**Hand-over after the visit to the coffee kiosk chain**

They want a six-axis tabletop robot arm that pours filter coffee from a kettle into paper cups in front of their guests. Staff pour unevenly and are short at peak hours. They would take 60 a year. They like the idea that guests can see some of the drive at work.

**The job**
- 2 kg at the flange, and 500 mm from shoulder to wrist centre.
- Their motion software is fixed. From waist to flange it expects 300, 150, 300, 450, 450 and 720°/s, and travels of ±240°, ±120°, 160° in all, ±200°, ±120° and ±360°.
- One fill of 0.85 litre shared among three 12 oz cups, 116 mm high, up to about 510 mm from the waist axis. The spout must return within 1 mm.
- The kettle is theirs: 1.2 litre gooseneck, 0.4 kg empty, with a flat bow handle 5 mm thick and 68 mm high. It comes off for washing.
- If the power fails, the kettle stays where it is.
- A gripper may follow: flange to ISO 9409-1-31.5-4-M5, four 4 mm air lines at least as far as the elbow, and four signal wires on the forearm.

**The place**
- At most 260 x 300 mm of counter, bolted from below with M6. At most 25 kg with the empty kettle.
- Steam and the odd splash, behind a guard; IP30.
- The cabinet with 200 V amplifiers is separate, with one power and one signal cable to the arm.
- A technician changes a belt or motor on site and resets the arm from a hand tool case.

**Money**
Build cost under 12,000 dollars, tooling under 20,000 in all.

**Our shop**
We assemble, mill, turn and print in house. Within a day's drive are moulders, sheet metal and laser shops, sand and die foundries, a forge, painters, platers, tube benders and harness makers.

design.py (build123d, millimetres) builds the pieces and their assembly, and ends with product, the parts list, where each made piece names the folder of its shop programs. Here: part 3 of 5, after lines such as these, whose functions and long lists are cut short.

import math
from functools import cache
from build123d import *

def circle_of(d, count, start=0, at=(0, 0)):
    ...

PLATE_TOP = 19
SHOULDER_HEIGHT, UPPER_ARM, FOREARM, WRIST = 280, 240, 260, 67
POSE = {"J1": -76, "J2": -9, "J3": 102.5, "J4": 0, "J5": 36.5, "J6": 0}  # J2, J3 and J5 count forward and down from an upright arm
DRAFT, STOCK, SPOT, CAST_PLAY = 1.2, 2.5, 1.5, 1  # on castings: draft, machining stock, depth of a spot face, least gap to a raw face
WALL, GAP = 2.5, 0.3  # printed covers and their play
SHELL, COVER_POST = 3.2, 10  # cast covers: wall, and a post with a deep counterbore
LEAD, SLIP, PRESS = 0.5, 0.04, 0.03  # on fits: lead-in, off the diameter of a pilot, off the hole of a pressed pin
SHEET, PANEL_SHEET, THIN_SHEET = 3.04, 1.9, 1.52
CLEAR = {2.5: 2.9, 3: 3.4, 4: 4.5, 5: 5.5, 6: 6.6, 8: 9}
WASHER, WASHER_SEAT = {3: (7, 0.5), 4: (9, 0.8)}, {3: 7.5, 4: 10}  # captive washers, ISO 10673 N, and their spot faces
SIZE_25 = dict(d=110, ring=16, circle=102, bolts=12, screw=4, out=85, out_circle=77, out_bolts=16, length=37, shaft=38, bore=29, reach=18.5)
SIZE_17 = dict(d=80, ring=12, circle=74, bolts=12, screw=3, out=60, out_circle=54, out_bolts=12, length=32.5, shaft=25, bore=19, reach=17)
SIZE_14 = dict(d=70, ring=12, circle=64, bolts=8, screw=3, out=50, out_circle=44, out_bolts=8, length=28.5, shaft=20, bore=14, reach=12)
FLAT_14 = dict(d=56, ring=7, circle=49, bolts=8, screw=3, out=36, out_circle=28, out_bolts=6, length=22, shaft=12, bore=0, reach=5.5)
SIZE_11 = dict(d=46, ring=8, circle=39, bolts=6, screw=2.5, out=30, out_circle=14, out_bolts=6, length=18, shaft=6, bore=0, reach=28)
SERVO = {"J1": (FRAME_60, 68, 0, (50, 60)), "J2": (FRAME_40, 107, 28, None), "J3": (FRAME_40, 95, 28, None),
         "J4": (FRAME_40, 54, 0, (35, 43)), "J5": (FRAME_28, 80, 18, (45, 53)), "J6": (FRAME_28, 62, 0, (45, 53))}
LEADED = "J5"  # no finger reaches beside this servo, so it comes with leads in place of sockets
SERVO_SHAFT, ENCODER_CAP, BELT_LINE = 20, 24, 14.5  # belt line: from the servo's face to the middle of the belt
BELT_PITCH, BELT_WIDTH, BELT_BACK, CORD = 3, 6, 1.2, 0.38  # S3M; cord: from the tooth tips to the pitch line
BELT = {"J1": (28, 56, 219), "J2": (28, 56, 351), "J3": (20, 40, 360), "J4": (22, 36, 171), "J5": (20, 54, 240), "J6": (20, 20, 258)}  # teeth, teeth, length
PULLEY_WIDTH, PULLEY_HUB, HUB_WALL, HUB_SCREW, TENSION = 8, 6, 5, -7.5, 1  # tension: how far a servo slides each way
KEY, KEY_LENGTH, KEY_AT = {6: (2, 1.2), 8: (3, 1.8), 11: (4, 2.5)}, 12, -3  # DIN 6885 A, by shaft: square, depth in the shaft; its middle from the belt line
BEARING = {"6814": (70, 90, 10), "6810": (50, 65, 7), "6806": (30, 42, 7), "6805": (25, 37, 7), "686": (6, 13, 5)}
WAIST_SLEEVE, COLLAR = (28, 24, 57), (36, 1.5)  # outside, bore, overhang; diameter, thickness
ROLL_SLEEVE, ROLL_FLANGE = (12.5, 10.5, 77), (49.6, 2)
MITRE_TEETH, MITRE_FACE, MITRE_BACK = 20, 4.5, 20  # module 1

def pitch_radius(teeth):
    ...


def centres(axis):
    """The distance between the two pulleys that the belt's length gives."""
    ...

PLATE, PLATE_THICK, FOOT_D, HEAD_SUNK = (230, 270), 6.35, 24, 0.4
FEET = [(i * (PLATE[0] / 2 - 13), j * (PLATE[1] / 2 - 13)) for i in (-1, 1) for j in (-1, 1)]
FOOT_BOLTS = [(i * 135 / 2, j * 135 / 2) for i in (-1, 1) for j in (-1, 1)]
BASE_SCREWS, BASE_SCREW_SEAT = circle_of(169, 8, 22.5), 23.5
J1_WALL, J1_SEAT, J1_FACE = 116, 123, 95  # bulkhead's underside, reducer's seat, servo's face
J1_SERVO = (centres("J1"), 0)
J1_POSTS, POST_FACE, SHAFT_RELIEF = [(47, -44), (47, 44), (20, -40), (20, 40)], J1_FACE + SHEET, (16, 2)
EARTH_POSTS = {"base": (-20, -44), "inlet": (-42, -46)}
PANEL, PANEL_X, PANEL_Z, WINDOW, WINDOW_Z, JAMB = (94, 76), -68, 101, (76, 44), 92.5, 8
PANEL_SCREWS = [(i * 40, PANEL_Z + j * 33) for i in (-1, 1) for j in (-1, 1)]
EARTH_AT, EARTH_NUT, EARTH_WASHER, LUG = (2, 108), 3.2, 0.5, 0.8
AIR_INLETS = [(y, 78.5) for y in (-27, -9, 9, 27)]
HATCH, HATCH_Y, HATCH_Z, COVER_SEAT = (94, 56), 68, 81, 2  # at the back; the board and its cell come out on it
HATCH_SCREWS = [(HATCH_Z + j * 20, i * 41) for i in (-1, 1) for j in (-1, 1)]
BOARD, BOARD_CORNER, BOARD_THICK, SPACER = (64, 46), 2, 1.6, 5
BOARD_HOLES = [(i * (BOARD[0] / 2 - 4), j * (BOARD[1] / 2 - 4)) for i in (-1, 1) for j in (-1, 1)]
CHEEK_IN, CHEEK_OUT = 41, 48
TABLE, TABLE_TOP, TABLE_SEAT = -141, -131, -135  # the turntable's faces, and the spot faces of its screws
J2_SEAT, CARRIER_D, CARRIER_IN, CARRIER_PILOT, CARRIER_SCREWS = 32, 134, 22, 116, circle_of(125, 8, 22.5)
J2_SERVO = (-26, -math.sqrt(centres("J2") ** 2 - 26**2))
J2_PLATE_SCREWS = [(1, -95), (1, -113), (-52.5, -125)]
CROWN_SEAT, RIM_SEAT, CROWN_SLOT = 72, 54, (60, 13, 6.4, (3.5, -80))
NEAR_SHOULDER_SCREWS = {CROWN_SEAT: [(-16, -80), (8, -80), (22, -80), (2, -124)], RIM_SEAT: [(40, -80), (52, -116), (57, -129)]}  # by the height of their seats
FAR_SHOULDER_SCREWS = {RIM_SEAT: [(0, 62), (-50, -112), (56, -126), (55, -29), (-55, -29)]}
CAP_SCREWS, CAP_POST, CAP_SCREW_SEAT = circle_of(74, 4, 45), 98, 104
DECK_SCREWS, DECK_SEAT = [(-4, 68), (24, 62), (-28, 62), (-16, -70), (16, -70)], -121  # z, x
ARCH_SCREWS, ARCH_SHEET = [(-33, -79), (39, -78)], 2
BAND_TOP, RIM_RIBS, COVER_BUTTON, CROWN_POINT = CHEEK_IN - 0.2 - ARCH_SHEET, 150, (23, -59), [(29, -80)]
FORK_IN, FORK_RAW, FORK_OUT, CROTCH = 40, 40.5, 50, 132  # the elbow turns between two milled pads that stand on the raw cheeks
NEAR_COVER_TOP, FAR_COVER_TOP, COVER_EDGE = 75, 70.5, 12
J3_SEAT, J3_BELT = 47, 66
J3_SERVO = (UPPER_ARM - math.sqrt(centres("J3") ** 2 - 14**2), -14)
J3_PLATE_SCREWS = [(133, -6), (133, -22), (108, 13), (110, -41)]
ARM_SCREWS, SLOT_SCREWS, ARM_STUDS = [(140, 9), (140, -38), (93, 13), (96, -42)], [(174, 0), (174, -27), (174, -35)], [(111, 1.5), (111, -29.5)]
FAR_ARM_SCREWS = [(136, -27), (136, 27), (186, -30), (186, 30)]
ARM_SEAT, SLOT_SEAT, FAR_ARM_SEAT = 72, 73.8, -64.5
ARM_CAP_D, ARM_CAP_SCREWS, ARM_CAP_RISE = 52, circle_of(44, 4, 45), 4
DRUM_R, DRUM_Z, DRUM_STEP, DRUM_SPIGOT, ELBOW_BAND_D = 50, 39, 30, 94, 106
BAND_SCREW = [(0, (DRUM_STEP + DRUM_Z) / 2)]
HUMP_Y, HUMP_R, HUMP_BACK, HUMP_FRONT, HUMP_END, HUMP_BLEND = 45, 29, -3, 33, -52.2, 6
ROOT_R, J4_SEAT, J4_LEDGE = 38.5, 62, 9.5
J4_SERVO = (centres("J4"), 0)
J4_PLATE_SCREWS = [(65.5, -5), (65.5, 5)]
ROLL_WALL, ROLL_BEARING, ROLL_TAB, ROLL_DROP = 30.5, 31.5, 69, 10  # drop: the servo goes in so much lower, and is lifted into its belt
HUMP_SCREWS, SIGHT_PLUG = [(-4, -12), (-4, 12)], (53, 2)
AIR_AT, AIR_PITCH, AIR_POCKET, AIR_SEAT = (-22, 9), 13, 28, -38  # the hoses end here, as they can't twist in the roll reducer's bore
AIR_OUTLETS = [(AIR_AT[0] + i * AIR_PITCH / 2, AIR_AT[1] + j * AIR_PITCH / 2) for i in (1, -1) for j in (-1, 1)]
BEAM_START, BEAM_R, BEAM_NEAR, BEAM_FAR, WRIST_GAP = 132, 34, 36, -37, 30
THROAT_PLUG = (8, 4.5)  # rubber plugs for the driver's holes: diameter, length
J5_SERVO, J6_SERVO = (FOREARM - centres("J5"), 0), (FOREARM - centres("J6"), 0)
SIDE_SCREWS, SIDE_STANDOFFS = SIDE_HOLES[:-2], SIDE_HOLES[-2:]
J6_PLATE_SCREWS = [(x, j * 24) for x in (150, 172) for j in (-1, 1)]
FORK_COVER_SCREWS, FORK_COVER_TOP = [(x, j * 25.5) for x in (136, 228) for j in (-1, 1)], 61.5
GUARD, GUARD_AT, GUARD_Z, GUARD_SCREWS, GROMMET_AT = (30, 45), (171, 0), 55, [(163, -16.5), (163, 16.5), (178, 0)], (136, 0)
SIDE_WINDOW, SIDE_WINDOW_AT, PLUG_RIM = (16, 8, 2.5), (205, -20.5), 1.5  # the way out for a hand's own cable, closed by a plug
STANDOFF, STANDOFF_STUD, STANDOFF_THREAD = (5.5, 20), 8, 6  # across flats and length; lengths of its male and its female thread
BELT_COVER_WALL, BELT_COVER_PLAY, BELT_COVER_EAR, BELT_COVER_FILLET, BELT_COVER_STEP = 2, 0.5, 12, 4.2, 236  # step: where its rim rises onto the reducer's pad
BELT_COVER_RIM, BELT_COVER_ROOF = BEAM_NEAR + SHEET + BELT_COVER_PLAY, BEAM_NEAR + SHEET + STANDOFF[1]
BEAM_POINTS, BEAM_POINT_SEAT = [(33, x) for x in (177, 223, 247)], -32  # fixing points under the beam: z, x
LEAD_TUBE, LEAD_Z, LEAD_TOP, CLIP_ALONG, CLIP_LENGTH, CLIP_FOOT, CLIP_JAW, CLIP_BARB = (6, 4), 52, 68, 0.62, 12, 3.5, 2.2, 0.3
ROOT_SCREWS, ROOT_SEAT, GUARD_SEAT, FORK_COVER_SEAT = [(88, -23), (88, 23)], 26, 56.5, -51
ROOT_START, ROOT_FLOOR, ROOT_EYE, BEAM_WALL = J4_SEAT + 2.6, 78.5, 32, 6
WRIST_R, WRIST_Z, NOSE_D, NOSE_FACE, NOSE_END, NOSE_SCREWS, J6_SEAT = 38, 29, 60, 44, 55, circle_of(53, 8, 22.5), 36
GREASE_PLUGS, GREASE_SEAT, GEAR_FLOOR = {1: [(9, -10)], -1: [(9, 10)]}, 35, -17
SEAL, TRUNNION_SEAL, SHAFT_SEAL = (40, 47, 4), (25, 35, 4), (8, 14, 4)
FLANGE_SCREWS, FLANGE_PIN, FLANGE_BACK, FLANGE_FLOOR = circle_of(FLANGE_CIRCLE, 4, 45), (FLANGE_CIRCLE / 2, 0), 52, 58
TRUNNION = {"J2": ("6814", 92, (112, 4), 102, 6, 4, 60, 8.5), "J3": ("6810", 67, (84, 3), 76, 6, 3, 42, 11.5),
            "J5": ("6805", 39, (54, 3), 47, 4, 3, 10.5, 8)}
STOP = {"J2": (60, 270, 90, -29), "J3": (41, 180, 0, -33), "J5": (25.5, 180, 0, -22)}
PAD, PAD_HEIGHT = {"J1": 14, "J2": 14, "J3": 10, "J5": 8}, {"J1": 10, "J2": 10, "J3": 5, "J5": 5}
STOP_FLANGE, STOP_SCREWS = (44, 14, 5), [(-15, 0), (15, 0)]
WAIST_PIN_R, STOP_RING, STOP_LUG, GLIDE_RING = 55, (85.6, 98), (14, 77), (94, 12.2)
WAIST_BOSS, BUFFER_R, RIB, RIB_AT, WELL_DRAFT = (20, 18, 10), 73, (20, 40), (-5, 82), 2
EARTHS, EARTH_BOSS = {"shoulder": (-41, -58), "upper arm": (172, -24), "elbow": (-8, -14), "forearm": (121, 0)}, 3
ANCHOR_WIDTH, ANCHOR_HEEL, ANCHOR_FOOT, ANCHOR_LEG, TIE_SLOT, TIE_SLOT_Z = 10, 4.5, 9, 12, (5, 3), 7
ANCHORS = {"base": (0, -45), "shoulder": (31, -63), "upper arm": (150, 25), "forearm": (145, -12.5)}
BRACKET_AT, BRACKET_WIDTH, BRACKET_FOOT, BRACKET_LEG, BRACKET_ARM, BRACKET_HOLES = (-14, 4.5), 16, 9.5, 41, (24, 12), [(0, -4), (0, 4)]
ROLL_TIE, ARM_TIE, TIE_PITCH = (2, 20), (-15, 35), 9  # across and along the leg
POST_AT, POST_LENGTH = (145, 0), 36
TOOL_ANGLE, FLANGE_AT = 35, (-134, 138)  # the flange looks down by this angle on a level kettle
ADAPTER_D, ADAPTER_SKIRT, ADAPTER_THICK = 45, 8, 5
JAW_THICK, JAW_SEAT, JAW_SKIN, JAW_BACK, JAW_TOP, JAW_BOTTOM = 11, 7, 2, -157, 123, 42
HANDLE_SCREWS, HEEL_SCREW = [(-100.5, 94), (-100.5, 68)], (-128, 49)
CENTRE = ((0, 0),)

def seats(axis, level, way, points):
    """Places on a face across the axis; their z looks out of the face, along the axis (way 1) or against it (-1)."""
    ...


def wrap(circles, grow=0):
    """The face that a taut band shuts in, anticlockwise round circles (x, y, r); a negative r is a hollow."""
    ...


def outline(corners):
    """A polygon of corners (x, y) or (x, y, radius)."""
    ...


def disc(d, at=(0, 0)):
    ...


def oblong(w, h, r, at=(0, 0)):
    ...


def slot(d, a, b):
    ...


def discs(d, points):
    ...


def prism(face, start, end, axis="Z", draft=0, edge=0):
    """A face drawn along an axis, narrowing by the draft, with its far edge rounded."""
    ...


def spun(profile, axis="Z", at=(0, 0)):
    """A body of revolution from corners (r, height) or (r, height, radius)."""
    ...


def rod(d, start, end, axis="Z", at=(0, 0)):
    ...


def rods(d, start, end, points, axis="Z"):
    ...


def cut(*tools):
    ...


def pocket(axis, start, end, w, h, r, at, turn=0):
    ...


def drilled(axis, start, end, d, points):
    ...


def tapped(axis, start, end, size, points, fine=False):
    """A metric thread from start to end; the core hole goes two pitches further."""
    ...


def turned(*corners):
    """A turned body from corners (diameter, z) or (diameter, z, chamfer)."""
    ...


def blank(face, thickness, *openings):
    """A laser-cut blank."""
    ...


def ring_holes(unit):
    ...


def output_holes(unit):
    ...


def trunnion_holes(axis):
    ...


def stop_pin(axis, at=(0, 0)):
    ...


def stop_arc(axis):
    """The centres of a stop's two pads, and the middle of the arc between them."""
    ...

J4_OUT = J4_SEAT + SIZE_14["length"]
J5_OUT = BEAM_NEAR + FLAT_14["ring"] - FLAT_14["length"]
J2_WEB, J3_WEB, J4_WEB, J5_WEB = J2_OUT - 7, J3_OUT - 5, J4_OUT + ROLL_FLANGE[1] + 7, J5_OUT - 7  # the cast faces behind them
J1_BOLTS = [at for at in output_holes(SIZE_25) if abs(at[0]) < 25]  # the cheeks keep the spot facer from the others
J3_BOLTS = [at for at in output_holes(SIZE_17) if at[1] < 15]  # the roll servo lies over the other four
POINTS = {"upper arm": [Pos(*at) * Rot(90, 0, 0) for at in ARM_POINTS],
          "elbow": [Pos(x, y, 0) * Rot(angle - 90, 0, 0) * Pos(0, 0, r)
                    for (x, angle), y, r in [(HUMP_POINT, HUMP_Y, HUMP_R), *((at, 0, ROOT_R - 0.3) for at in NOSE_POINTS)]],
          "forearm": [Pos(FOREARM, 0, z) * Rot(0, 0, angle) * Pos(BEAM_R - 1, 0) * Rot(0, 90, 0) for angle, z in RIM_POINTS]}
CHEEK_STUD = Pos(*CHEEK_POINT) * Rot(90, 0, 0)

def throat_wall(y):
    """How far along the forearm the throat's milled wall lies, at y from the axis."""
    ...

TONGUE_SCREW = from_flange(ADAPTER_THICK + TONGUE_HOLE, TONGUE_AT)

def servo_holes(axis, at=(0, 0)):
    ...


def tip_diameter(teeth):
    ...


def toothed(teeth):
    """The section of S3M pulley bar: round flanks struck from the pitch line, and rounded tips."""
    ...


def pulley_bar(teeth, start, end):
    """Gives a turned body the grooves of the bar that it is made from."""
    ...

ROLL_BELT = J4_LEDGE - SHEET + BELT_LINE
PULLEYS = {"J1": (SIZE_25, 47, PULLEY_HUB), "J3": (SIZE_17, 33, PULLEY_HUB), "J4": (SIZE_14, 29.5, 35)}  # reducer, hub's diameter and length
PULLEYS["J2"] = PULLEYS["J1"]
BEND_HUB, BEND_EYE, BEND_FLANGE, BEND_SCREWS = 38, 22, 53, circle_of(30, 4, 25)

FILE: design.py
def reducer_pulley(axis):
    """z = 0 is the middle of the belt; two set screws bear on the flats of the wave generator. J4's long hub runs in a bearing beside the belt."""
    (unit, hub, length), half, teeth = PULLEYS[axis], PULLEY_WIDTH / 2, BELT[axis][1]
    over, end = tip_diameter(teeth) + 0.2, -half - length
    journal, step, width = BEARING["6806"][0] + 0.012, ROLL_BELT - ROLL_BEARING, BEARING["6806"][2]  # the journal is m5
    neck = [(hub, step - width - 1), (journal, step - width), (journal, step), (over, step)] if axis == "J4" else [(hub, -half), (over, -half)]
    with BuildPart() as part:
        turned((unit["shaft"], end, 0.3), (hub, end, LEAD), *neck, (over, half), (unit["shaft"], half, LEAD))
        pulley_bar(teeth, end - 1, half + 1)
        tapped("X", hub / 2, unit["shaft"] / 2 - 1, 3, [(0, end + PULLEY_HUB / 2)])
        tapped("Y", hub / 2, unit["shaft"] / 2 - 1, 3, [(end + PULLEY_HUB / 2, 0)])
    return part.part


def make_main_pulley():
    return reducer_pulley("J1")


def make_elbow_pulley():
    return reducer_pulley("J3")


def make_roll_pulley():
    return reducer_pulley("J4")


def make_bend_pulley():
    half, teeth = PULLEY_WIDTH / 2, BELT["J5"][1]
    over = tip_diameter(teeth) + 0.2
    with BuildPart() as part:
        turned((BEND_EYE, 2 - half), (BEND_HUB, 2 - half), (BEND_HUB, -half, 0.3), (over, -half), (over, half), (BEND_EYE, half, 0.3))
        pulley_bar(teeth, -half - 1, half + 1)
        drilled("Z", half, 1.5 - half, CLEAR[3], BEND_SCREWS)
    return part.part


def make_pulley_flange():
    with BuildPart() as part:
        blank(disc(BEND_FLANGE), THIN_SHEET, disc(BEND_EYE), *discs(CLEAR[3], BEND_SCREWS))
    return part.part


def make_waist_sleeve():
    (d, hole, length), (collar, thick) = WAIST_SLEEVE, COLLAR
    with BuildPart() as part:
        turned((hole, -length, 1), (d, -length, LEAD), (d, 0), (collar, 0), (collar, thick), (d + 3 * PRESS, thick), (d + 3 * PRESS, 8.5, LEAD), (hole, 8.5, 1))
    return part.part


def make_roll_sleeve():
    """It stands 0.75 clear of the wave generator, and 50 N on its tip takes 0.06 of that."""
    (d, hole, length), (flange, thick), top = ROLL_SLEEVE, ROLL_FLANGE, J4_WEB - SPOT - J4_OUT
    with BuildPart() as part:
        turned((hole, -length, 0.4), (d, -length, 0.2), (d, 0), (flange, 0, 0.3), (flange, thick, 0.3), (ROOT_EYE + 2 * PRESS, thick),
               (ROOT_EYE + 2 * PRESS, top, LEAD), (hole + 8, top), (hole + 2, top - 2), (hole, top - 5))
        drilled("Z", thick, -0.5, CLEAR[3], output_holes(SIZE_14))
    return part.part


CROSS_END, CROSS_FAR, CROSS_STEP, CROSS_NEAR = BEAM_FAR - BELT_LINE - 5, BEAM_FAR + 4, -8, J5_OUT - 5  # along the bend axis
CROSS_FLAT, CROSS_KEY = 3.5 - MITRE_BACK, BEAM_FAR - BELT_LINE - KEY_AT


def make_cross_shaft():
    with BuildPart() as part:
        turned((0, CROSS_END), (6, CROSS_END, LEAD), (6, J5_OUT - 0.5, LEAD), (0, J5_OUT - 0.5))
        pocket("X", 3, 2.5, 12, 4, 1.8, (0, CROSS_FLAT))
        pocket("X", 3, 3 - KEY[6][1], KEY_LENGTH, KEY[6][0], 0.9, (0, CROSS_KEY), 90)
    return part.part


def spacer(d, hole, length, edge=0.2):
    with BuildPart() as part:
        turned((hole, 0), (d, 0, edge), (d, length, edge), (hole, length))
    return part.part


def make_board_spacer():
    return spacer(7, CLEAR[3], SPACER)


def make_gear_spacer():
    """The shaft seal's lip runs on it; retaining compound fixes and seals it on the shaft."""
    return spacer(SHAFT_SEAL[0], 6.1, -MITRE_BACK - CROSS_FAR, 0.4)


def make_shaft_spacer():
    return spacer(8, 6.1, CROSS_NEAR - CROSS_STEP - 0.4)  # with end float: the gear's thrust keeps the shaft on the far bearing


def make_glide_ring():
    return spacer(GLIDE_RING[0], STOP_RING[0], GLIDE_RING[1])


def make_stop_ring():
    wide, reach = STOP_LUG
    with BuildPart() as part:
        blank((disc(STOP_RING[1]) + oblong(reach, wide, 2, (reach / 2, 0))).face(), PLATE_THICK, disc(STOP_RING[0]))
    return part.part


def angle_side(t, foot, leg):
    """A strip bent once, as (z, x); its screws stand on x = 0."""
    return outline([(0, -ANCHOR_HEEL), (0, foot, 2 * t), (leg, foot), (leg, foot - t), (t, foot - t, t), (t, -ANCHOR_HEEL)])


def make_cable_anchor():
    with BuildPart() as part:
        add(prism(angle_side(THIN_SHEET, ANCHOR_FOOT, ANCHOR_LEG), -ANCHOR_WIDTH / 2, ANCHOR_WIDTH / 2, "Y"))
        cut(rod(CLEAR[3], 0, THIN_SHEET), prism(oblong(*TIE_SLOT, 0.8, (0, TIE_SLOT_Z)), 5, 10, "X"))
    return part.part


def bracket_leg(root=0):
    """The leg of the cable bracket with its side arm and slots, as (y, z)."""
    half, (reach, wide), off = BRACKET_WIDTH / 2, BRACKET_ARM, (TIE_PITCH / 2, -TIE_PITCH / 2)
    side = outline([(-half, root), (half, root), (half, BRACKET_LEG, 3), (-reach, BRACKET_LEG, 3), (-reach, BRACKET_LEG - wide, 3), (-half, BRACKET_LEG - wide, 2)])
    return side.cut(*(oblong(*TIE_SLOT, 0.8, (ROLL_TIE[0], ROLL_TIE[1] + z)) for z in off),
                    *(oblong(*TIE_SLOT[::-1], 0.8, (ARM_TIE[0] + y, ARM_TIE[1])) for y in off)).face()


def make_cable_bracket():
    with BuildPart() as part:
        add(prism(angle_side(PANEL_SHEET, BRACKET_FOOT, BRACKET_LEG), -BRACKET_ARM[0], BRACKET_WIDTH / 2, "Y"))
        add(prism(bracket_leg(), -ANCHOR_HEEL, BRACKET_FOOT, "X"), mode=Mode.INTERSECT)
        cut(*rods(CLEAR[3], 0, PANEL_SHEET, BRACKET_HOLES))
    return part.part


# ---------------------------------------------------------------- bought parts
def servo_sockets(axis):
    """The mouths of the power and the encoder socket, with the plug that each takes."""
    frame, length, brake, behind = SERVO[axis]
    mouths = [Plane((0, frame["side"] / 2, -z), (1, 0, 0), (0, 1, 0))
              for z in behind] if behind else [Plane((0, y, -length), (1, 0, 0), (0, 0, -1)) for y in (5, -6)]
    return zip(mouths, (("Nano-Fit 2x3", 8.8, 6.8, 6.2) if brake else ("Nano-Fit 2x2", 6.3, 6.8, 6.2), ("JST GH 6", 9.1, 4.5, 3.2)))


def make_servo(axis):
    """Stator, brake and encoder cap behind a tapped flange at z = 0."""
    frame, length, brake, behind = SERVO[axis]
    side, cap = frame["side"], ENCODER_CAP - length
    with BuildPart() as part:
        add([prism(oblong(side, side, frame["corner"]), 0, cap + brake), rod(frame["pilot"], 0, 2.5), rod(side - 2, cap, -length)])
        if brake:
            add(rod(side - 0.5, cap + brake, cap))
        if behind:
            add(prism(oblong(20, side / 2, 0, (0, side / 4)), 4.5 - behind[0], -behind[1] - 4))
        cut(rod(frame["shaft"] + 0.04, 2.5, cap + brake + 2), rod(side / 2 + 1, -7.9, cap + brake + 5.9),
            *rods(frame["screw"], 0, -7.5, servo_holes(axis)))
        if axis != LEADED:
            cut(*(mouth * prism(oblong(w, h, 0), 0, -depth) for mouth, (_, w, h, depth) in servo_sockets(axis)))
    return part.part


def flat_on(d, start, end, turn=0):
    return Rot(0, 0, turn) * prism(oblong(2, d, 0, (d / 2 + 0.5, 0)), start, end)


def key_seat(shaft, z):
    wide, deep = KEY[shaft]
    ends = [(0, z + way * (KEY_LENGTH - wide) / 2) for way in (1, -1)]
    return prism(slot(wide, *ends), shaft / 2 - deep, key_top(shaft), "X")


def key_top(shaft):
    return shaft / 2 + KEY[shaft][0] - KEY[shaft][1]


def make_key(shaft):
    """z = 0 is the belt line, on the shaft's axis."""
    with BuildPart() as part:
        add(key_seat(shaft, KEY_AT))
    return part.part


def make_rotor(axis):
    frame, length, brake, _ = SERVO[axis]
    back = ENCODER_CAP - length + brake
    with BuildPart() as part:
        add([rod(frame["shaft"], SERVO_SHAFT, back + 2.5), rod(frame["side"] / 2, -8, back + 6)])
        cut(key_seat(frame["shaft"], BELT_LINE + KEY_AT))
    return part.part


def cup_diameter(unit):
    return (unit["out"] + unit["shaft"]) / 2 + 2


def output_thread(unit):
    return 10 if unit["bore"] else 7


def make_flexspline(unit):
    """The hat-shaped flexspline on the outer race of the crossed roller bearing; the input side is +z."""
    t, out, cup, low = unit["ring"], unit["out"] + 0.06, cup_diameter(unit), unit["ring"] - unit["length"] + 8
    with BuildPart() as part:
        turned((out, 0), (unit["d"] - 0.02, 0, 0.3), (unit["d"] - 0.02, t, 0.3), (unit["shaft"] + 0.04, t), (unit["shaft"] + 0.04, t - 2.5),
               (cup - 1, t - 2.5), (cup - 1, low),
               (cup, low), (cup, t - 2.5), (out, t - 2.5), (out, 3.55), (out + 3, 3.55), (out + 3, 1.45), (out, 1.45))
        cut(*rods(CLEAR[unit["screw"]], 0, t, ring_holes(unit)))
        if unit is FLAT_14:
            cut(*rods(5.8, t - 3, t, ring_holes(unit)))
    return part.part


def make_circular_spline(unit):
    """The rigid ring on the inner race, with the tapped output face."""
    top, out, cup, face = unit["ring"] - 3, unit["out"] - 0.02, cup_diameter(unit) + 0.1, unit["ring"] - unit["length"]
    middle = [(unit["shaft"] + 1, face + 7.5), (unit["shaft"] + 1, face + 2), (unit["bore"] + 1, face + 2),
              (unit["bore"] + 1, face)] if unit["bore"] else [(0, face + 7.5), (0, face + 1), (10.5, face + 1), (10.5, face)]
    with BuildPart() as part:
        turned((out, face, 0.3), (out, 1.5), (out + 3, 1.5), (out + 3, 3.5), (out, 3.5), (out, top), (cup, top), (cup, face + 7.5), *middle)
        cut(*rods(unit["screw"], face, face + output_thread(unit), output_holes(unit)))
    return part.part


def make_wave_generator(unit):
    t, shaft, face = unit["ring"], unit["shaft"] - 0.02, unit["ring"] - unit["length"]
    end = t + unit["reach"]
    with BuildPart() as part:
        add([rod(shaft, face + (2.3 if unit["bore"] else 8), end), rod(cup_diameter(unit) - 1.06, face + 7.7, t - 2.6)])
        if unit["bore"]:
            cut(rod(unit["bore"], face, end))
        if unit is FLAT_14:
            add(rod(BEND_HUB - SLIP, t + 0.5, end))
            cut(*rods(3, t, end, BEND_SCREWS))
        else:
            add(rod(shaft + 2, t + 0.1, t + 0.9) - rod(shaft - 1, t, t + 1))
            cut(*(flat_on(unit["shaft"], t + 1, end, turn) for turn in (0, 90)))
    return part.part


def make_servo_pulley(teeth, shaft):
    """A flanged stock pulley with a keyway and two set screws; z = 0 is the middle of the belt."""
    tip, half = tip_diameter(teeth), PULLEY_WIDTH / 2
    with BuildPart() as part:
        extrude(toothed(teeth), half, both=True)
        add([rod(tip + 3.5, half - 0.5, half + 0.5), rod(tip + 3.5, -half - 0.5, 0.5 - half), rod(shaft + 2 * HUB_WALL, -half, -half - 6.5)])
        cut(rod(shaft, -12, 5), prism(oblong(key_top(shaft), KEY[shaft][0], 0, (key_top(shaft) / 2 + 0.2, 0)), -12, 5))
        cut(rod(3, 0, 12, "X", (0, HUB_SCREW)), rod(3, 0, 12, "Y", (HUB_SCREW, 0)))
    return part.part


def make_belt(axis):
    # from the large pulley at the origin to the servo's on +x; its teeth are left off
    wheels = [(0, 0, pitch_radius(BELT[axis][1]) - CORD + 0.01), (centres(axis), 0, pitch_radius(BELT[axis][0]) - CORD + 0.01)]
    with BuildPart() as part:
        extrude(wrap(wheels, BELT_BACK) - wrap(wheels), BELT_WIDTH / 2, both=True)
    return part.part


def make_mitre_gear():
    """Module 1; the apex of its pitch cone is the origin, and its hub lies on +z."""
    r = MITRE_TEETH / 2
    toe = 1 - MITRE_FACE / (r * math.sqrt(2))
    flank = [(-1.4, 0.92), (-0.7, 0.92), (0, 0.75), (0.5, 0.57), (1, 0.33)]  # height over the pitch cone, half thickness
    heel = [Vector(r + h / math.sqrt(2), side * w, r - h / math.sqrt(2)) for side in (1, -1) for h, w in flank[::side]]
    tooth = Solid.make_loft([Wire.make_polygon([p * scale for p in heel]) for scale in (1, toe)], True)
    root = (r - 1.25 / math.sqrt(2), r + 1.25 / math.sqrt(2))
    with BuildPart() as part:
        add(spun([(3, -CROSS_STEP), (5.4, -CROSS_STEP), (root[0] * (toe - 0.01), root[1] * (toe - 0.01)), (root[0] * 1.01, root[1] * 1.01), (8, 12.5),
                  (8, MITRE_BACK), (3, MITRE_BACK)]))
        add([Rot(0, 0, k * 360 / MITRE_TEETH) * tooth for k in range(MITRE_TEETH)])
        cut(rod(3, 0, 9, "X", (0, MITRE_BACK - 3.5)))
    return part.part


def make_bearing_ring(number, outer):
    d, big, width = BEARING[number]
    land, balls, play = d + 0.28 * (big - d), d + 0.48 * (big - d), 0.1 * outer
    race = [(land + play, 0), (land + play, 0.3 * width - play / 4), (balls + play, 0.3 * width - play / 4)]
    with BuildPart() as part:
        turned(*race, *((across, width - z) for across, z in race[::-1]), (big if outer else d, width), (big if outer else d, 0))
    return part.part


def make_lip_seal(d, big, width):
    """As moulded: the rim is larger than its bore, and the lip smaller than its shaft. The grease lies on -z."""
    lip, rim = d - 0.6, big + 0.25
    with BuildPart() as part:
        turned((big - 2, 0), (rim, 0, 0.3), (rim, width), (d + 2, width), (lip, width - 1.2), (lip, width - 2), (d + 2, width - 1.2), (big - 2, width - 1.2))
    return part.part


def hexagon(across):
    return outline(circle_of(across / math.cos(math.pi / 6), 6))


HEADS = {"ISO4762": {2.5: (4.5, 2.5, 2), 3: (5.5, 3, 2.5), 4: (7, 4, 3), 8: (13, 8, 6)},
         "ISO7380": {3: (5.7, 1.65, 2), 4: (7.6, 2.2, 2.5), 5: (9.5, 2.75, 3)},
         "ISO10642": {3: (6.72, 1.86, 2), 4: (8.96, 2.48, 2.5), 6: (13.44, 3.72, 4)}, "ISO4026": {3: (3, 0, 1.5)}}  # diameter, height, key
HEADS["SEMS"] = HEADS["ISO4762"]  # with a captive washer


@cache
def make_screw(name):
    standard, size = name.split(" M")
    d, length = map(float, size.split("x"))
    head, high, key = HEADS[standard][d]
    r, (washer, thick) = d / 2, WASHER.get(d, (0, 0))
    top = {"SEMS": [(r, 0), (washer / 2, 0), (washer / 2, thick), (head / 2, thick), (head / 2, thick + high, 0.3), (0, thick + high)],
           "ISO4762": [(r, 0), (head / 2, 0), (head / 2, high, 0.3), (0, high)],
           "ISO7380": [(r, 0), (head / 2, 0), (head / 2, 0.15 * high), (0.45 * head, 0.42 * high), (0.22 * head, high), (0, high)],
           "ISO10642": [(r, -high), (head / 2, 0), (0, 0)], "ISO4026": [(r, 0), (0, 0)]}[standard]
    with BuildPart() as part:
        add(spun([(0, -length), (0.76 * r, -length), (r, 0.24 * r - length), *top]))
        cut(prism(hexagon(key), top[-1][1], top[-1][1] - 0.5 * d))
    return part.part


def make_nut(d, across, high):
    with BuildPart() as part:
        extrude(hexagon(across) - disc(d), high)
    return part.part


def make_earth_washer():
    # its teeth are drawn pressed flat
    with BuildPart() as part:
        extrude(disc(8) - disc(4.3), EARTH_WASHER)
    return part.part


def make_insert():
    with BuildPart() as part:
        turned((3, -4), (4, -4), (4, 0), (3, 0))
    return part.part


def make_dowel(d, length):
    with BuildPart() as part:
        turned((0, 0), (d, 0, d / 10), (d, length, d / 10), (0, length))
    return part.part


def make_pad(axis):
    with BuildPart() as part:
        turned((0, 0), (PAD[axis] - 0.1, 0, LEAD), (PAD[axis] - 0.1, PAD_HEIGHT[axis], LEAD), (0, PAD_HEIGHT[axis]))
    return part.part


def make_cable_post():
    with BuildPart() as part:
        extrude(hexagon(6), POST_LENGTH)
        add(rod(3, -4.5, 0))
    return part.part


def make_standoff():
    across, length = STANDOFF
    with BuildPart() as part:
        extrude(hexagon(across), length)
        add(rod(3, -STANDOFF_STUD, 0))
        cut(rod(3, length, length - STANDOFF_THREAD))
    return part.part


def make_sight_plug():
    with BuildPart() as part:
        turned((0, -5), (10, -5, 0.5), (10, 0), (15, 0), (15, 5, 1.5), (0, 5))
        cut(prism(hexagon(5), 1, 5))
    return part.part


def make_panel_socket(d):
    """z = 0 is the panel's outer face."""
    with BuildPart() as part:
        turned((0, -11), (d, -11), (d, 0), (d + 6, 0), (d + 6, 2.5, 0.5), (d + 3, 2.5), (d + 3, 18, 0.5), (d, 18), (d, 6), (0, 6))
    return part.part


def make_grommet():
    hole, groove, rim = (LEAD_TUBE[0] + more for more in (-0.2, 3, 6))
    with BuildPart() as part:
        turned((hole, -1.5), (rim, -1.5, 0.8), (rim, 0), (groove, 0), (groove, SHEET), (rim, SHEET), (rim, SHEET + 1.5, 0.8), (hole, SHEET + 1.5))
    return part.part


def make_window_plug():
    """As moulded, a little larger than the window; it fills the side plate and the casting's wall."""
    w, h, r = SIDE_WINDOW
    with BuildPart() as part:
        add([prism(oblong(w + GAP, h + GAP, r), 0, -SHEET - BEAM_WALL - 0.5), prism(oblong(w + 2 * PLUG_RIM, h + 2 * PLUG_RIM, r + PLUG_RIM), 0, PLUG_RIM, edge=1)])
    return part.part


def make_air_union():
    with BuildPart() as part:
        add([prism(hexagon(9), 0, 3), rod(8, -10, 6)])
        cut(rod(2.5, -10, 6))
    return part.part


# ---------------------------------------------------------------- where the links stand
GROUND = Location()
SHOULDER = Rot(0, 0, POSE["J1"]) * Pos(0, 0, PLATE_TOP + SHOULDER_HEIGHT) * Rot(90, 0, 0)
ARM = SHOULDER * Rot(0, 0, 90 - POSE["J2"])
ELBOW = ARM * Pos(UPPER_ARM, 0, 0) * Rot(0, 0, -POSE["J3"])
BEAM = ELBOW * Rot(POSE["J4"], 0, 0)
HAND = BEAM * Pos(FOREARM, 0, 0) * Rot(0, 0, -POSE["J5"])
ALONG_X, OVER, UPRIGHT = Plane.YZ.location, Rot(180, 0, 0), Rot(-90, 0, 0)
NOSE = HAND * ALONG_X
FLANGE = NOSE * Rot(0, 0, POSE["J6"])
KETTLE = HAND * Rot(POSE["J6"], 0, 0) * Pos(WRIST, 0, 0) * Rot(0, 0, TOOL_ANGLE) * Pos(-FLANGE_AT[0], -FLANGE_AT[1], 0)
PANEL_FACE = ALONG_X * Pos(0, 0, PANEL_X - PANEL_SHEET)
HATCH_FACE = Plane.XZ.location * Pos(0, HATCH_Z, -HATCH_Y)
BOARD_PLACE = HATCH_FACE * Pos(0, 0, SPACER)

AXES = list(POSE)
LINKS = ["base", "shoulder", "upper arm", "elbow", "forearm", "wrist", "tool"]
CARRIER, MOVED = dict(zip(AXES, LINKS)), dict(zip(AXES, LINKS[1:]))
SERVO_LINK = CARRIER | {"J6": "forearm"}
UNIT = dict(zip(AXES, (SIZE_25, SIZE_25, SIZE_17, SIZE_14, FLAT_14, SIZE_11)))
REDUCER = {"J1": Pos(0, 0, J1_SEAT + SIZE_25["ring"]) * OVER, "J2": SHOULDER * Pos(0, 0, J2_SEAT), "J3": ARM * Pos(UPPER_ARM, 0, J3_SEAT),
           "J4": ELBOW * ALONG_X * Pos(0, 0, J4_SEAT + SIZE_14["ring"]) * OVER, "J5": BEAM * Pos(FOREARM, 0, BEAM_NEAR),
           "J6": NOSE * Pos(0, 0, J6_SEAT + SIZE_11["ring"]) * OVER}
OUTPUT = {axis: REDUCER[axis] * Rot(0, 0, -POSE[axis]) for axis in AXES}
MOTOR = {"J1": Pos(*J1_SERVO, J1_FACE) * Rot(0, 0, 180), "J2": SHOULDER * Pos(*J2_SERVO, CHEEK_OUT), "J3": ARM * Pos(*J3_SERVO, FORK_OUT),
         "J4": ELBOW * ALONG_X * Pos(*J4_SERVO, J4_LEDGE - SHEET) * Rot(0, 0, 90), "J5": BEAM * Pos(*J5_SERVO, BEAM_NEAR),
         "J6": BEAM * Pos(*J6_SERVO, BEAM_FAR) * OVER * Rot(0, 0, 90)}
DRIVER = {axis: MOTOR[axis] * Pos(0, 0, J3_BELT - FORK_OUT if axis == "J3" else BELT_LINE) for axis in AXES}
DRIVEN = {"J1": Pos(0, 0, J1_FACE + BELT_LINE) * OVER, "J2": SHOULDER * Pos(0, 0, CHEEK_OUT + BELT_LINE),
          "J3": ARM * Pos(UPPER_ARM, 0, J3_BELT) * OVER * Rot(0, 0, -90),
          "J4": ELBOW * ALONG_X * Pos(0, 0, ROLL_BELT) * OVER, "J5": BEAM * Pos(FOREARM, 0, BEAM_NEAR + BELT_LINE),
          "J6": HAND * Pos(0, 0, BEAM_FAR - BELT_LINE) * OVER}
STUB = {"J2": SHOULDER * Pos(0, 0, -CHEEK_OUT), "J3": ARM * Pos(UPPER_ARM, 0, -FORK_OUT), "J5": BEAM * Pos(FOREARM, 0, BEAM_FAR)}
FAR_BEARING = {axis: place * Pos(0, 0, TRUNNION[axis][7]) for axis, place in STUB.items()}
CROSS_BEARINGS = [HAND * Pos(0, 0, z) for z in (CROSS_NEAR, CROSS_FAR - BEARING["686"][2])]
PULLEY_BEARING = ELBOW * ALONG_X * Pos(0, 0, ROLL_BEARING)
KEYED = {axis: MOTOR[axis] * Pos(0, 0, BELT_LINE) for axis in AXES}
HALF_TOOTH = Rot(0, 0, 180 / MITRE_TEETH)
MITRES = [NOSE * HALF_TOOTH, HAND * OVER]
ANCHOR = {link: frame * Pos(*ANCHORS[link], face) * OVER * Rot(0, 0, 180 if link == "shoulder" else 90)
          for link, frame, face in zip(ANCHORS, (GROUND, SHOULDER, ARM, BEAM), (POST_FACE, -CHEEK_OUT, -FORK_OUT, BEAM_NEAR - BEAM_WALL - SPOT))}
BRACKET = ELBOW * Pos(*BRACKET_AT, J3_WEB - SPOT) * OVER * Rot(0, 0, 90)
THROAT_PLUGS = [BEAM * Pos(throat_wall(y) - THROAT_PLUG[1] / 2, y, z) * Rot(180 * (y < 0), 0, 0) for y, z in output_holes(SIZE_14)]
EARTH = {**{name: Pos(*at, POST_FACE) * OVER for name, at in EARTH_POSTS.items()},
         **{link: frame * Pos(*EARTHS[link], face) * OVER
            for link, frame, face in zip(EARTHS, (SHOULDER, ARM, ELBOW, BEAM), (-CHEEK_OUT, -FORK_OUT, J3_WEB - SPOT, BEAM_NEAR - BEAM_WALL - SPOT))}}
ARM_CAPS = [ARM * Pos(UPPER_ARM, 0, NEAR_COVER_TOP + ARM_CAP_RISE), ARM * Pos(UPPER_ARM, 0, -FAR_COVER_TOP - ARM_CAP_RISE) * OVER]
FAR_SIDE = SHOULDER * Rot(0, 180, 0)


def point(frame, *at):
    return [round(v, 3) for v in (frame * Pos(*at)).position]


def heading(frame, *along):
    return [round(v, 6) for v in (frame * Pos(*along)).position - frame.position]


def belt_place(axis):
    return Plane(DRIVEN[axis].position, DRIVER[axis].position - DRIVEN[axis].position, heading(DRIVEN[axis], 0, 0, 1)).location


def on(frame, level, way, points, axis="Z"):
    return [frame * seat for seat in seats(axis, level, way, points)]


def on_flat(frame, shaft, z, turns=(0,)):
    """Set screws 4 long whose tips bear on the flats of a shaft."""
    return [frame * Rot(0, 0, turn) * Pos(shaft / 2 + 3.5, 0, z) * ALONG_X for turn in turns]


def on_key(frame, shaft):
    """The two set screws of a keyed pulley: on the key, and on the shaft."""
    return [frame * Rot(0, 0, turn) * Pos(tip + 4, 0, HUB_SCREW) * ALONG_X for turn, tip in ((0, key_top(shaft)), (90, shaft / 2))]


LOOSE_RING = Pos(0, 0, J1_SEAT + SIZE_25["ring"] + GLIDE_RING[1])
RING_SWING = round(math.degrees(math.acos((STOP_LUG[0] + PAD["J1"] - 0.1) / 2 / BUFFER_R)), 2)
STOP_PIN = {axis: STUB[axis] * Pos(*stop_pin(axis), 0 if axis == "J2" else 0.5) for axis in STOP}  # at J3 and J5 the trunnion's flange covers its end
STOP_PADS = {axis: on(link, STOP[axis][3] - PAD_HEIGHT[axis], 1, stop_arc(axis)[::2]) for axis, link in zip(STOP, (ARM, ELBOW, HAND))}
UNIONS = on(PANEL_FACE, 0, -1, AIR_INLETS) + on(ELBOW, AIR_SEAT, -1, AIR_OUTLETS, "X")
INSERTS = on(HATCH_FACE, 0, 1, BOARD_HOLES)
# Every screw in metal but the earth screws and the handle's two is set with medium threadlocker; those of the reducers are class 12.9.
# The M4 of the J1 and J2 outputs are drawn to 6 kN (126 MPa under the washer), and then pass 280 and 550 N m by friction.
# The jaws' M4 are drawn to 3 kN, and then hold 7 N m on the tongue and 60 N m on the bow by friction; the full kettle asks 2.5.
# The belt cover's two screws are a further exception: they go in dry at 0.15 N m, and its standoffs have a nylon patch.
SCREWS = {  # what they hold: standard, places
    "feet": ("ISO10642 M6x12", on(GROUND, PLATE_TOP - HEAD_SUNK, 1, FEET)),
    "foot ring": ("ISO4762 M8x20", on(GROUND, PLATE_TOP - PLATE_THICK, -1, FOOT_BOLTS)),
    "base": ("ISO4762 M4x16", on(GROUND, BASE_SCREW_SEAT, -1, BASE_SCREWS)),
    "panel": ("ISO4762 M4x12", on(PANEL_FACE, -COVER_SEAT, -1, PANEL_SCREWS)),
    "hatch": ("ISO4762 M3x8", on(GROUND, HATCH_Y + COVER_SEAT, 1, HATCH_SCREWS, "Y")),
    **{f"{link} earth": ("ISO4762 M4x8", on(place, LUG + EARTH_WASHER, 1, CENTRE)) for link, place in EARTH.items()},
    "earth": ("ISO4762 M4x12", on(PANEL_FACE, 0, -1, [EARTH_AT])),
    "board": ("ISO4762 M3x10", on(BOARD_PLACE, BOARD_THICK, 1, BOARD_HOLES)),
    "J1 ring": ("ISO4762 M4x22", on(REDUCER["J1"], 0, -1, ring_holes(SIZE_25))),
    "J2 ring": ("ISO4762 M4x25", on(REDUCER["J2"], SIZE_25["ring"], 1, ring_holes(SIZE_25))),
    "J3 ring": ("ISO4762 M3x18", on(REDUCER["J3"], SIZE_17["ring"], 1, ring_holes(SIZE_17))),
    "J4 ring": ("ISO4762 M3x18", on(REDUCER["J4"], 0, -1, ring_holes(SIZE_14))),
    "J5 ring": ("ISO4762 M3x10", on(REDUCER["J5"], FLAT_14["ring"] - 3, 1, ring_holes(FLAT_14))),
    "J6 ring": ("ISO4762 M2.5x14", on(REDUCER["J6"], 0, -1, ring_holes(SIZE_11))),

    "J1 output": ("SEMS M4x12", on(SHOULDER, TABLE_SEAT, 1, J1_BOLTS, "Y")),
    "J2 output": ("SEMS M4x14", on(ARM, J2_WEB + SPOT, -1, output_holes(SIZE_25))),
    "J3 output": ("ISO4762 M3x12", on(ELBOW, J3_WEB + SPOT, -1, J3_BOLTS)),
    "J4 output": ("SEMS M3x14", on(BEAM, J4_WEB - SPOT, 1, output_holes(SIZE_14), "X")),
    "J5 output": ("ISO4762 M3x12", on(HAND, J5_WEB + SPOT, -1, output_holes(FLAT_14))),
    "J6 output": ("ISO4762 M2.5x10", on(FLANGE, FLANGE_FLOOR, 1, output_holes(SIZE_11))),
    **{f"{axis} servo": ({4: "ISO4762 M4x10", 3: "ISO4762 M3x10", 2.5: "ISO4762 M2.5x10"}[SERVO[axis][0]["screw"]],
                         on(MOTOR[axis], SHEET, 1, servo_holes(axis))) for axis in AXES},
    "J1 plate": ("ISO4762 M4x10", on(GROUND, J1_FACE, -1, J1_POSTS)),
    "J2 plate": ("ISO4762 M3x10", on(SHOULDER, CHEEK_OUT + SHEET, 1, J2_PLATE_SCREWS)),
    "J3 plate": ("ISO4762 M3x10", on(ARM, FORK_OUT + SHEET, 1, J3_PLATE_SCREWS)),
    "J4 plate": ("ISO4762 M3x8", on(ELBOW, J4_LEDGE - SHEET, -1, J4_PLATE_SCREWS, "X")),
    "J5 plate": ("ISO4762 M3x8", on(BEAM, BEAM_NEAR + SHEET, 1, SIDE_SCREWS)),
    "J6 plate": ("ISO4762 M3x8", on(BEAM, BEAM_FAR - SHEET, -1, J6_PLATE_SCREWS)),
    **{f"{axis} driver": ("ISO4026 M3x4", on_key(DRIVER[axis], SERVO[axis][0]["shaft"])) for axis in AXES},
    **{f"{axis} driven": ("ISO4026 M3x4", on_flat(DRIVEN[axis], unit["shaft"], (PULLEY_HUB - PULLEY_WIDTH) / 2 - hub, (0, 90)))
       for axis, (unit, _, hub) in PULLEYS.items()},
    "J5 driven": ("ISO7380 M3x12", on(DRIVEN["J5"], PULLEY_WIDTH / 2 + THIN_SHEET, 1, BEND_SCREWS)),
    "J6 driven": ("ISO4026 M3x4", on_flat(MITRES[0], 6, MITRE_BACK - 3.5)),
    "cross gear": ("ISO4026 M3x4", on_flat(MITRES[1], 6, MITRE_BACK - 3.5)),
    "cross pulley": ("ISO4026 M3x4", on_key(DRIVEN["J6"], 6)),
    "J2 stop": ("ISO10642 M4x12", on(STOP_PIN["J2"], -STOP_FLANGE[2], -1, STOP_SCREWS)),
    **{f"{link} points": ("ISO4026 M3x4", [frame * place for place in POINTS[link]]) for link, frame in zip(POINTS, (ARM, ELBOW, BEAM))},
    **{f"{axis} trunnion": (f"ISO4762 M{TRUNNION[axis][5]}x10", on(place, -TRUNNION[axis][2][1], -1, trunnion_holes(axis)))
       for axis, place in STUB.items()},
    **{f"{name} anchor": ("ISO4762 M3x6", on(place, THIN_SHEET, 1, CENTRE)) for name, place in ANCHOR.items()},
    "bracket": ("ISO4762 M3x6", on(BRACKET, PANEL_SHEET, 1, BRACKET_HOLES)),
    "crown point": ("ISO4026 M3x4", on(SHOULDER, CROWN_SEAT + 1, 1, CROWN_POINT)),
    "cheek stud": ("ISO4762 M3x8", on(ARM * CHEEK_STUD, 2.4, 1, CENTRE)),
    "beam points": ("ISO4762 M3x6", on(BEAM, BEAM_POINT_SEAT, -1, BEAM_POINTS, "Y")),
    "carrier": ("ISO4762 M4x16", on(SHOULDER, CHEEK_OUT, 1, CARRIER_SCREWS)),
    "near shoulder crown": ("ISO4762 M3x30", on(SHOULDER, CROWN_SEAT, 1, NEAR_SHOULDER_SCREWS[CROWN_SEAT])),
    "near shoulder rim": ("ISO4762 M3x12", on(SHOULDER, RIM_SEAT, 1, NEAR_SHOULDER_SCREWS[RIM_SEAT])),
    "far shoulder": ("ISO4762 M3x12", on(FAR_SIDE, RIM_SEAT, 1, FAR_SHOULDER_SCREWS[RIM_SEAT])),
    "shoulder cap": ("ISO4762 M3x10", on(SHOULDER, CAP_SCREW_SEAT, 1, CAP_SCREWS)),
    "deck": ("ISO4762 M3x18", on(SHOULDER, DECK_SEAT, 1, DECK_SCREWS, "Y")),
    "arch": ("ISO4762 M3x8", on(SHOULDER, -CHEEK_OUT - ARCH_SHEET, -1, ARCH_SCREWS)),
    "near arm": ("ISO4762 M3x30", on(ARM, ARM_SEAT, 1, ARM_SCREWS) + on(ARM, SLOT_SEAT, 1, SLOT_SCREWS)),
    "cover studs": ("ISO4762 M3x12", on(ARM, NEAR_COVER_TOP - SHELL, -1, ARM_STUDS)),
    "far arm": ("ISO4762 M3x20", on(ARM, FAR_ARM_SEAT, -1, FAR_ARM_SCREWS)),
    "near cap": ("ISO7380 M3x6", on(ARM_CAPS[0], THIN_SHEET, 1, ARM_CAP_SCREWS)),
    "far cap": ("ISO7380 M3x6", on(ARM_CAPS[1], THIN_SHEET, 1, ARM_CAP_SCREWS)),
    "elbow band": ("ISO10642 M3x12", on(ELBOW, -ELBOW_BAND_D / 2, -1, BAND_SCREW, "X")),
    "elbow cover": ("ISO4762 M3x8", on(ELBOW, HUMP_END, -1, HUMP_SCREWS, "X")),
    "fork cover": ("ISO4762 M3x20", on(BEAM, FORK_COVER_SEAT, -1, FORK_COVER_SCREWS)),
    "guard": ("ISO4762 M3x25", on(BEAM, GUARD_SEAT, 1, GUARD_SCREWS)),
    "valve points": ("ISO4762 M3x6", on(BEAM, ROOT_SEAT, 1, ROOT_SCREWS)),
    "grease ports": ("ISO7380 M3x6", [place for way, port in GREASE_PLUGS.items() for place in on(HAND, way * GREASE_SEAT, way, port, "Y")]),
    "belt cover": ("ISO7380 M3x6", on(BEAM, BELT_COVER_ROOF + BELT_COVER_WALL, 1, SIDE_STANDOFFS)),
    "nose cap": ("ISO4762 M2.5x16", on(NOSE, NOSE_END, 1, NOSE_SCREWS)),
    "adapter": ("ISO7380 M5x12", on(FLANGE, WRIST + ADAPTER_THICK, 1, FLANGE_SCREWS)),
    "heel": ("ISO4762 M4x18", on(KETTLE, JAW_SEAT, 1, [HEEL_SCREW])),
    "tongue": ("ISO4762 M4x18", on(KETTLE, JAW_SEAT, 1, [TONGUE_SCREW])),
    "handle": ("ISO4762 M4x18", on(KETTLE, JAW_SEAT, 1, HANDLE_SCREWS)),
}


def all_of(standard):
    """Every screw of one size, in its place."""
    return [place * make_screw(standard) for name, places in SCREWS.values() if name == standard for place in places]


# ---------------------------------------------------------------- order of assembly
SCREW_KINDS = {"ISO4762": "Cap screw", "SEMS": "Washer screw", "ISO7380": "Button screw", "ISO10642": "Countersunk screw", "ISO4026": "Set screw"}
SERVO_PULLEY = {"J1": "Pulley 28 bore 11-1", "J2": "Pulley 28 bore 8-1", "J3": "Pulley 20 bore 8-1", "J4": "Pulley 22 bore 8-1",
                "J5": "Pulley 20 bore 6-1", "J6": "Pulley 20 bore 6-2"}
SERVO_KEY = dict(zip(AXES, ("Key 4-1", "Key 3-1", "Key 3-2", "Key 3-3", "Key 2-1", "Key 2-2")))
INPUT_WHEEL = {"J1": "Main pulley-1", "J2": "Main pulley-2", "J3": "Elbow pulley-1", "J4": "Roll pulley-1", "J5": "Bend pulley-1",
               "J6": "Mitre gear-1"}
SERVO_PLATE = dict(zip(AXES, ("Waist servo plate-1", "Shoulder servo plate-1", "Elbow servo plate-1", "Roll servo plate-1", "Side plate-1",
                              "Flange servo plate-1")))
BODIES = {link: [] for link in LINKS}
NEAR, FAR, AHEAD, BEHIND, ABOVE, BELOW = (0, 0, 1), (0, 0, -1), (1, 0, 0), (-1, 0, 0), (0, 1, 0), (0, -1, 0)


def screw_name(standard):
    return f"{SCREW_KINDS[standard.split()[0]]} {standard.split()[1]}"


def numbered(name, count, first=1):
    return [f"{name}-{k}" for k in range(first, first + count)]


def screws_of(job):
    jobs, (standard, places) = list(SCREWS), SCREWS[job]
    return numbered(screw_name(standard), len(places), 1 + sum(len(SCREWS[other][1]) for other in jobs[:jobs.index(job)] if SCREWS[other][0] == standard))


def put(copies, frame=None, way=NEAR, travel=60):
    """A step that brings copies in; they are given by the body that each joins."""
    for body, names in copies.items():
        BODIES.setdefault(body, []).extend(names)
    return {"put": sum(copies.values(), []), **({"from": heading(frame, *way), "travel": travel} if frame else {})}


def fasten(body, job, travel=45):
    return put({body: screws_of(job)}, SCREWS[job][1][0], NEAR, travel)


def fasten_each(body, job):
    """Screws that go in from different sides."""
    return [put({body: [screw]}, place, NEAR, 25) for screw, place in zip(screws_of(job), SCREWS[job][1])]


def fit_earth(name):
    link = "base" if name in EARTH_POSTS else name
    return [put({link: [f"Earth washer-{list(EARTH).index(name) + 2}"]}, EARTH[name], NEAR, 80), fasten(link, f"{name} earth", 80)]


def group(name, steps, frame, way=NEAR, travel=120):
    return [{"group": name, "steps": steps}, {"put": ["@" + name], "from": heading(frame, *way), "travel": travel}]


def fit_reducer(axis, way):
    """The input wheel is fitted on the bench, but for the bend pulley, which covers its reducer's screws."""
    unit = {CARRIER[axis]: [f"{axis} flexspline-1"], MOVED[axis]: [f"{axis} circular spline-1"], f"{axis} input": [f"{axis} wave generator-1"]}
    wheel = [put({f"{axis} input": [copy]}, REDUCER[axis]) for copy in [INPUT_WHEEL[axis]] + ["Pulley flange-1"] * (axis == "J5")]
    if axis == "J4":
        wheel = group("roll pulley", [*wheel, put({"J4 input": ["Inner ring 6806-1"], "elbow": ["Outer ring 6806-1"]}, PULLEY_BEARING)], REDUCER[axis])
    wheel += fasten_each(f"{axis} input", f"{axis} driven")
    if axis == "J5":
        return [put(unit, REDUCER[axis], way), fasten(CARRIER[axis], f"{axis} ring"), *wheel]
    return [*group(f"{axis} reducer", [put(unit), *wheel], REDUCER[axis], way), fasten(CARRIER[axis], f"{axis} ring")]


def fit_servo(axis, way=NEAR):
    link, rotor, place = SERVO_LINK[axis], f"{axis} rotor", MOTOR[axis]
    steps = [put({link: [f"{axis} servo-1"], rotor: [f"{axis} rotor-1"]}), put({link: [SERVO_PLATE[axis]]}, place), fasten(link, f"{axis} servo"),
             put({rotor: [SERVO_KEY[axis]]}, place, AHEAD, 10), put({rotor: [SERVO_PULLEY[axis]]}, place), *fasten_each(rotor, f"{axis} driver")]
    built, brought = group(f"{axis} motor", steps, place, way, 130)
    if axis == "J4":
        brought = {"put": brought["put"], "path": [heading(ELBOW, 0, -ROLL_DROP, 0), heading(ELBOW, -130, 0, 0)]}
    return [built, brought, fasten(link, f"{axis} plate", 70)]


def fit_belt(axis):
    # the belt is slipped onto the unflanged pulley, or put on with its pulley, while the servo is slid in
    return {**put({SERVO_LINK[axis]: [f"{axis} belt-1"]}), "in_place": "wound"}


def fit_trunnion(axis, *more):
    number = TRUNNION[axis][0]
    steps = [put({CARRIER[axis]: [f"{axis} trunnion-1"]}), put({CARRIER[axis]: [f"Inner ring {number}-1"], MOVED[axis]: [f"Outer ring {number}-1"]},
                                                               STUB[axis]), *more]
    pin = put({CARRIER[axis]: [f"{axis} stop pin-1"]}, STUB[axis], FAR)
    flange = [fasten(CARRIER[axis], "J2 stop")] if axis == "J2" else []
    return [pin, *flange, *group(f"{axis} far bearing", steps, STUB[axis], FAR), fasten(CARRIER[axis], f"{axis} trunnion")]


def fit_anchor(link):
    way = [heading(ANCHOR[link], *move) for move in ((0, 0, 15), (-ANCHOR_FOOT, 0, 0), (0, 0, 65))]
    return [put({link: [f"Cable anchor-{list(ANCHOR).index(link) + 1}"]}) | {"path": way}, fasten(link, f"{link} anchor", 80)]
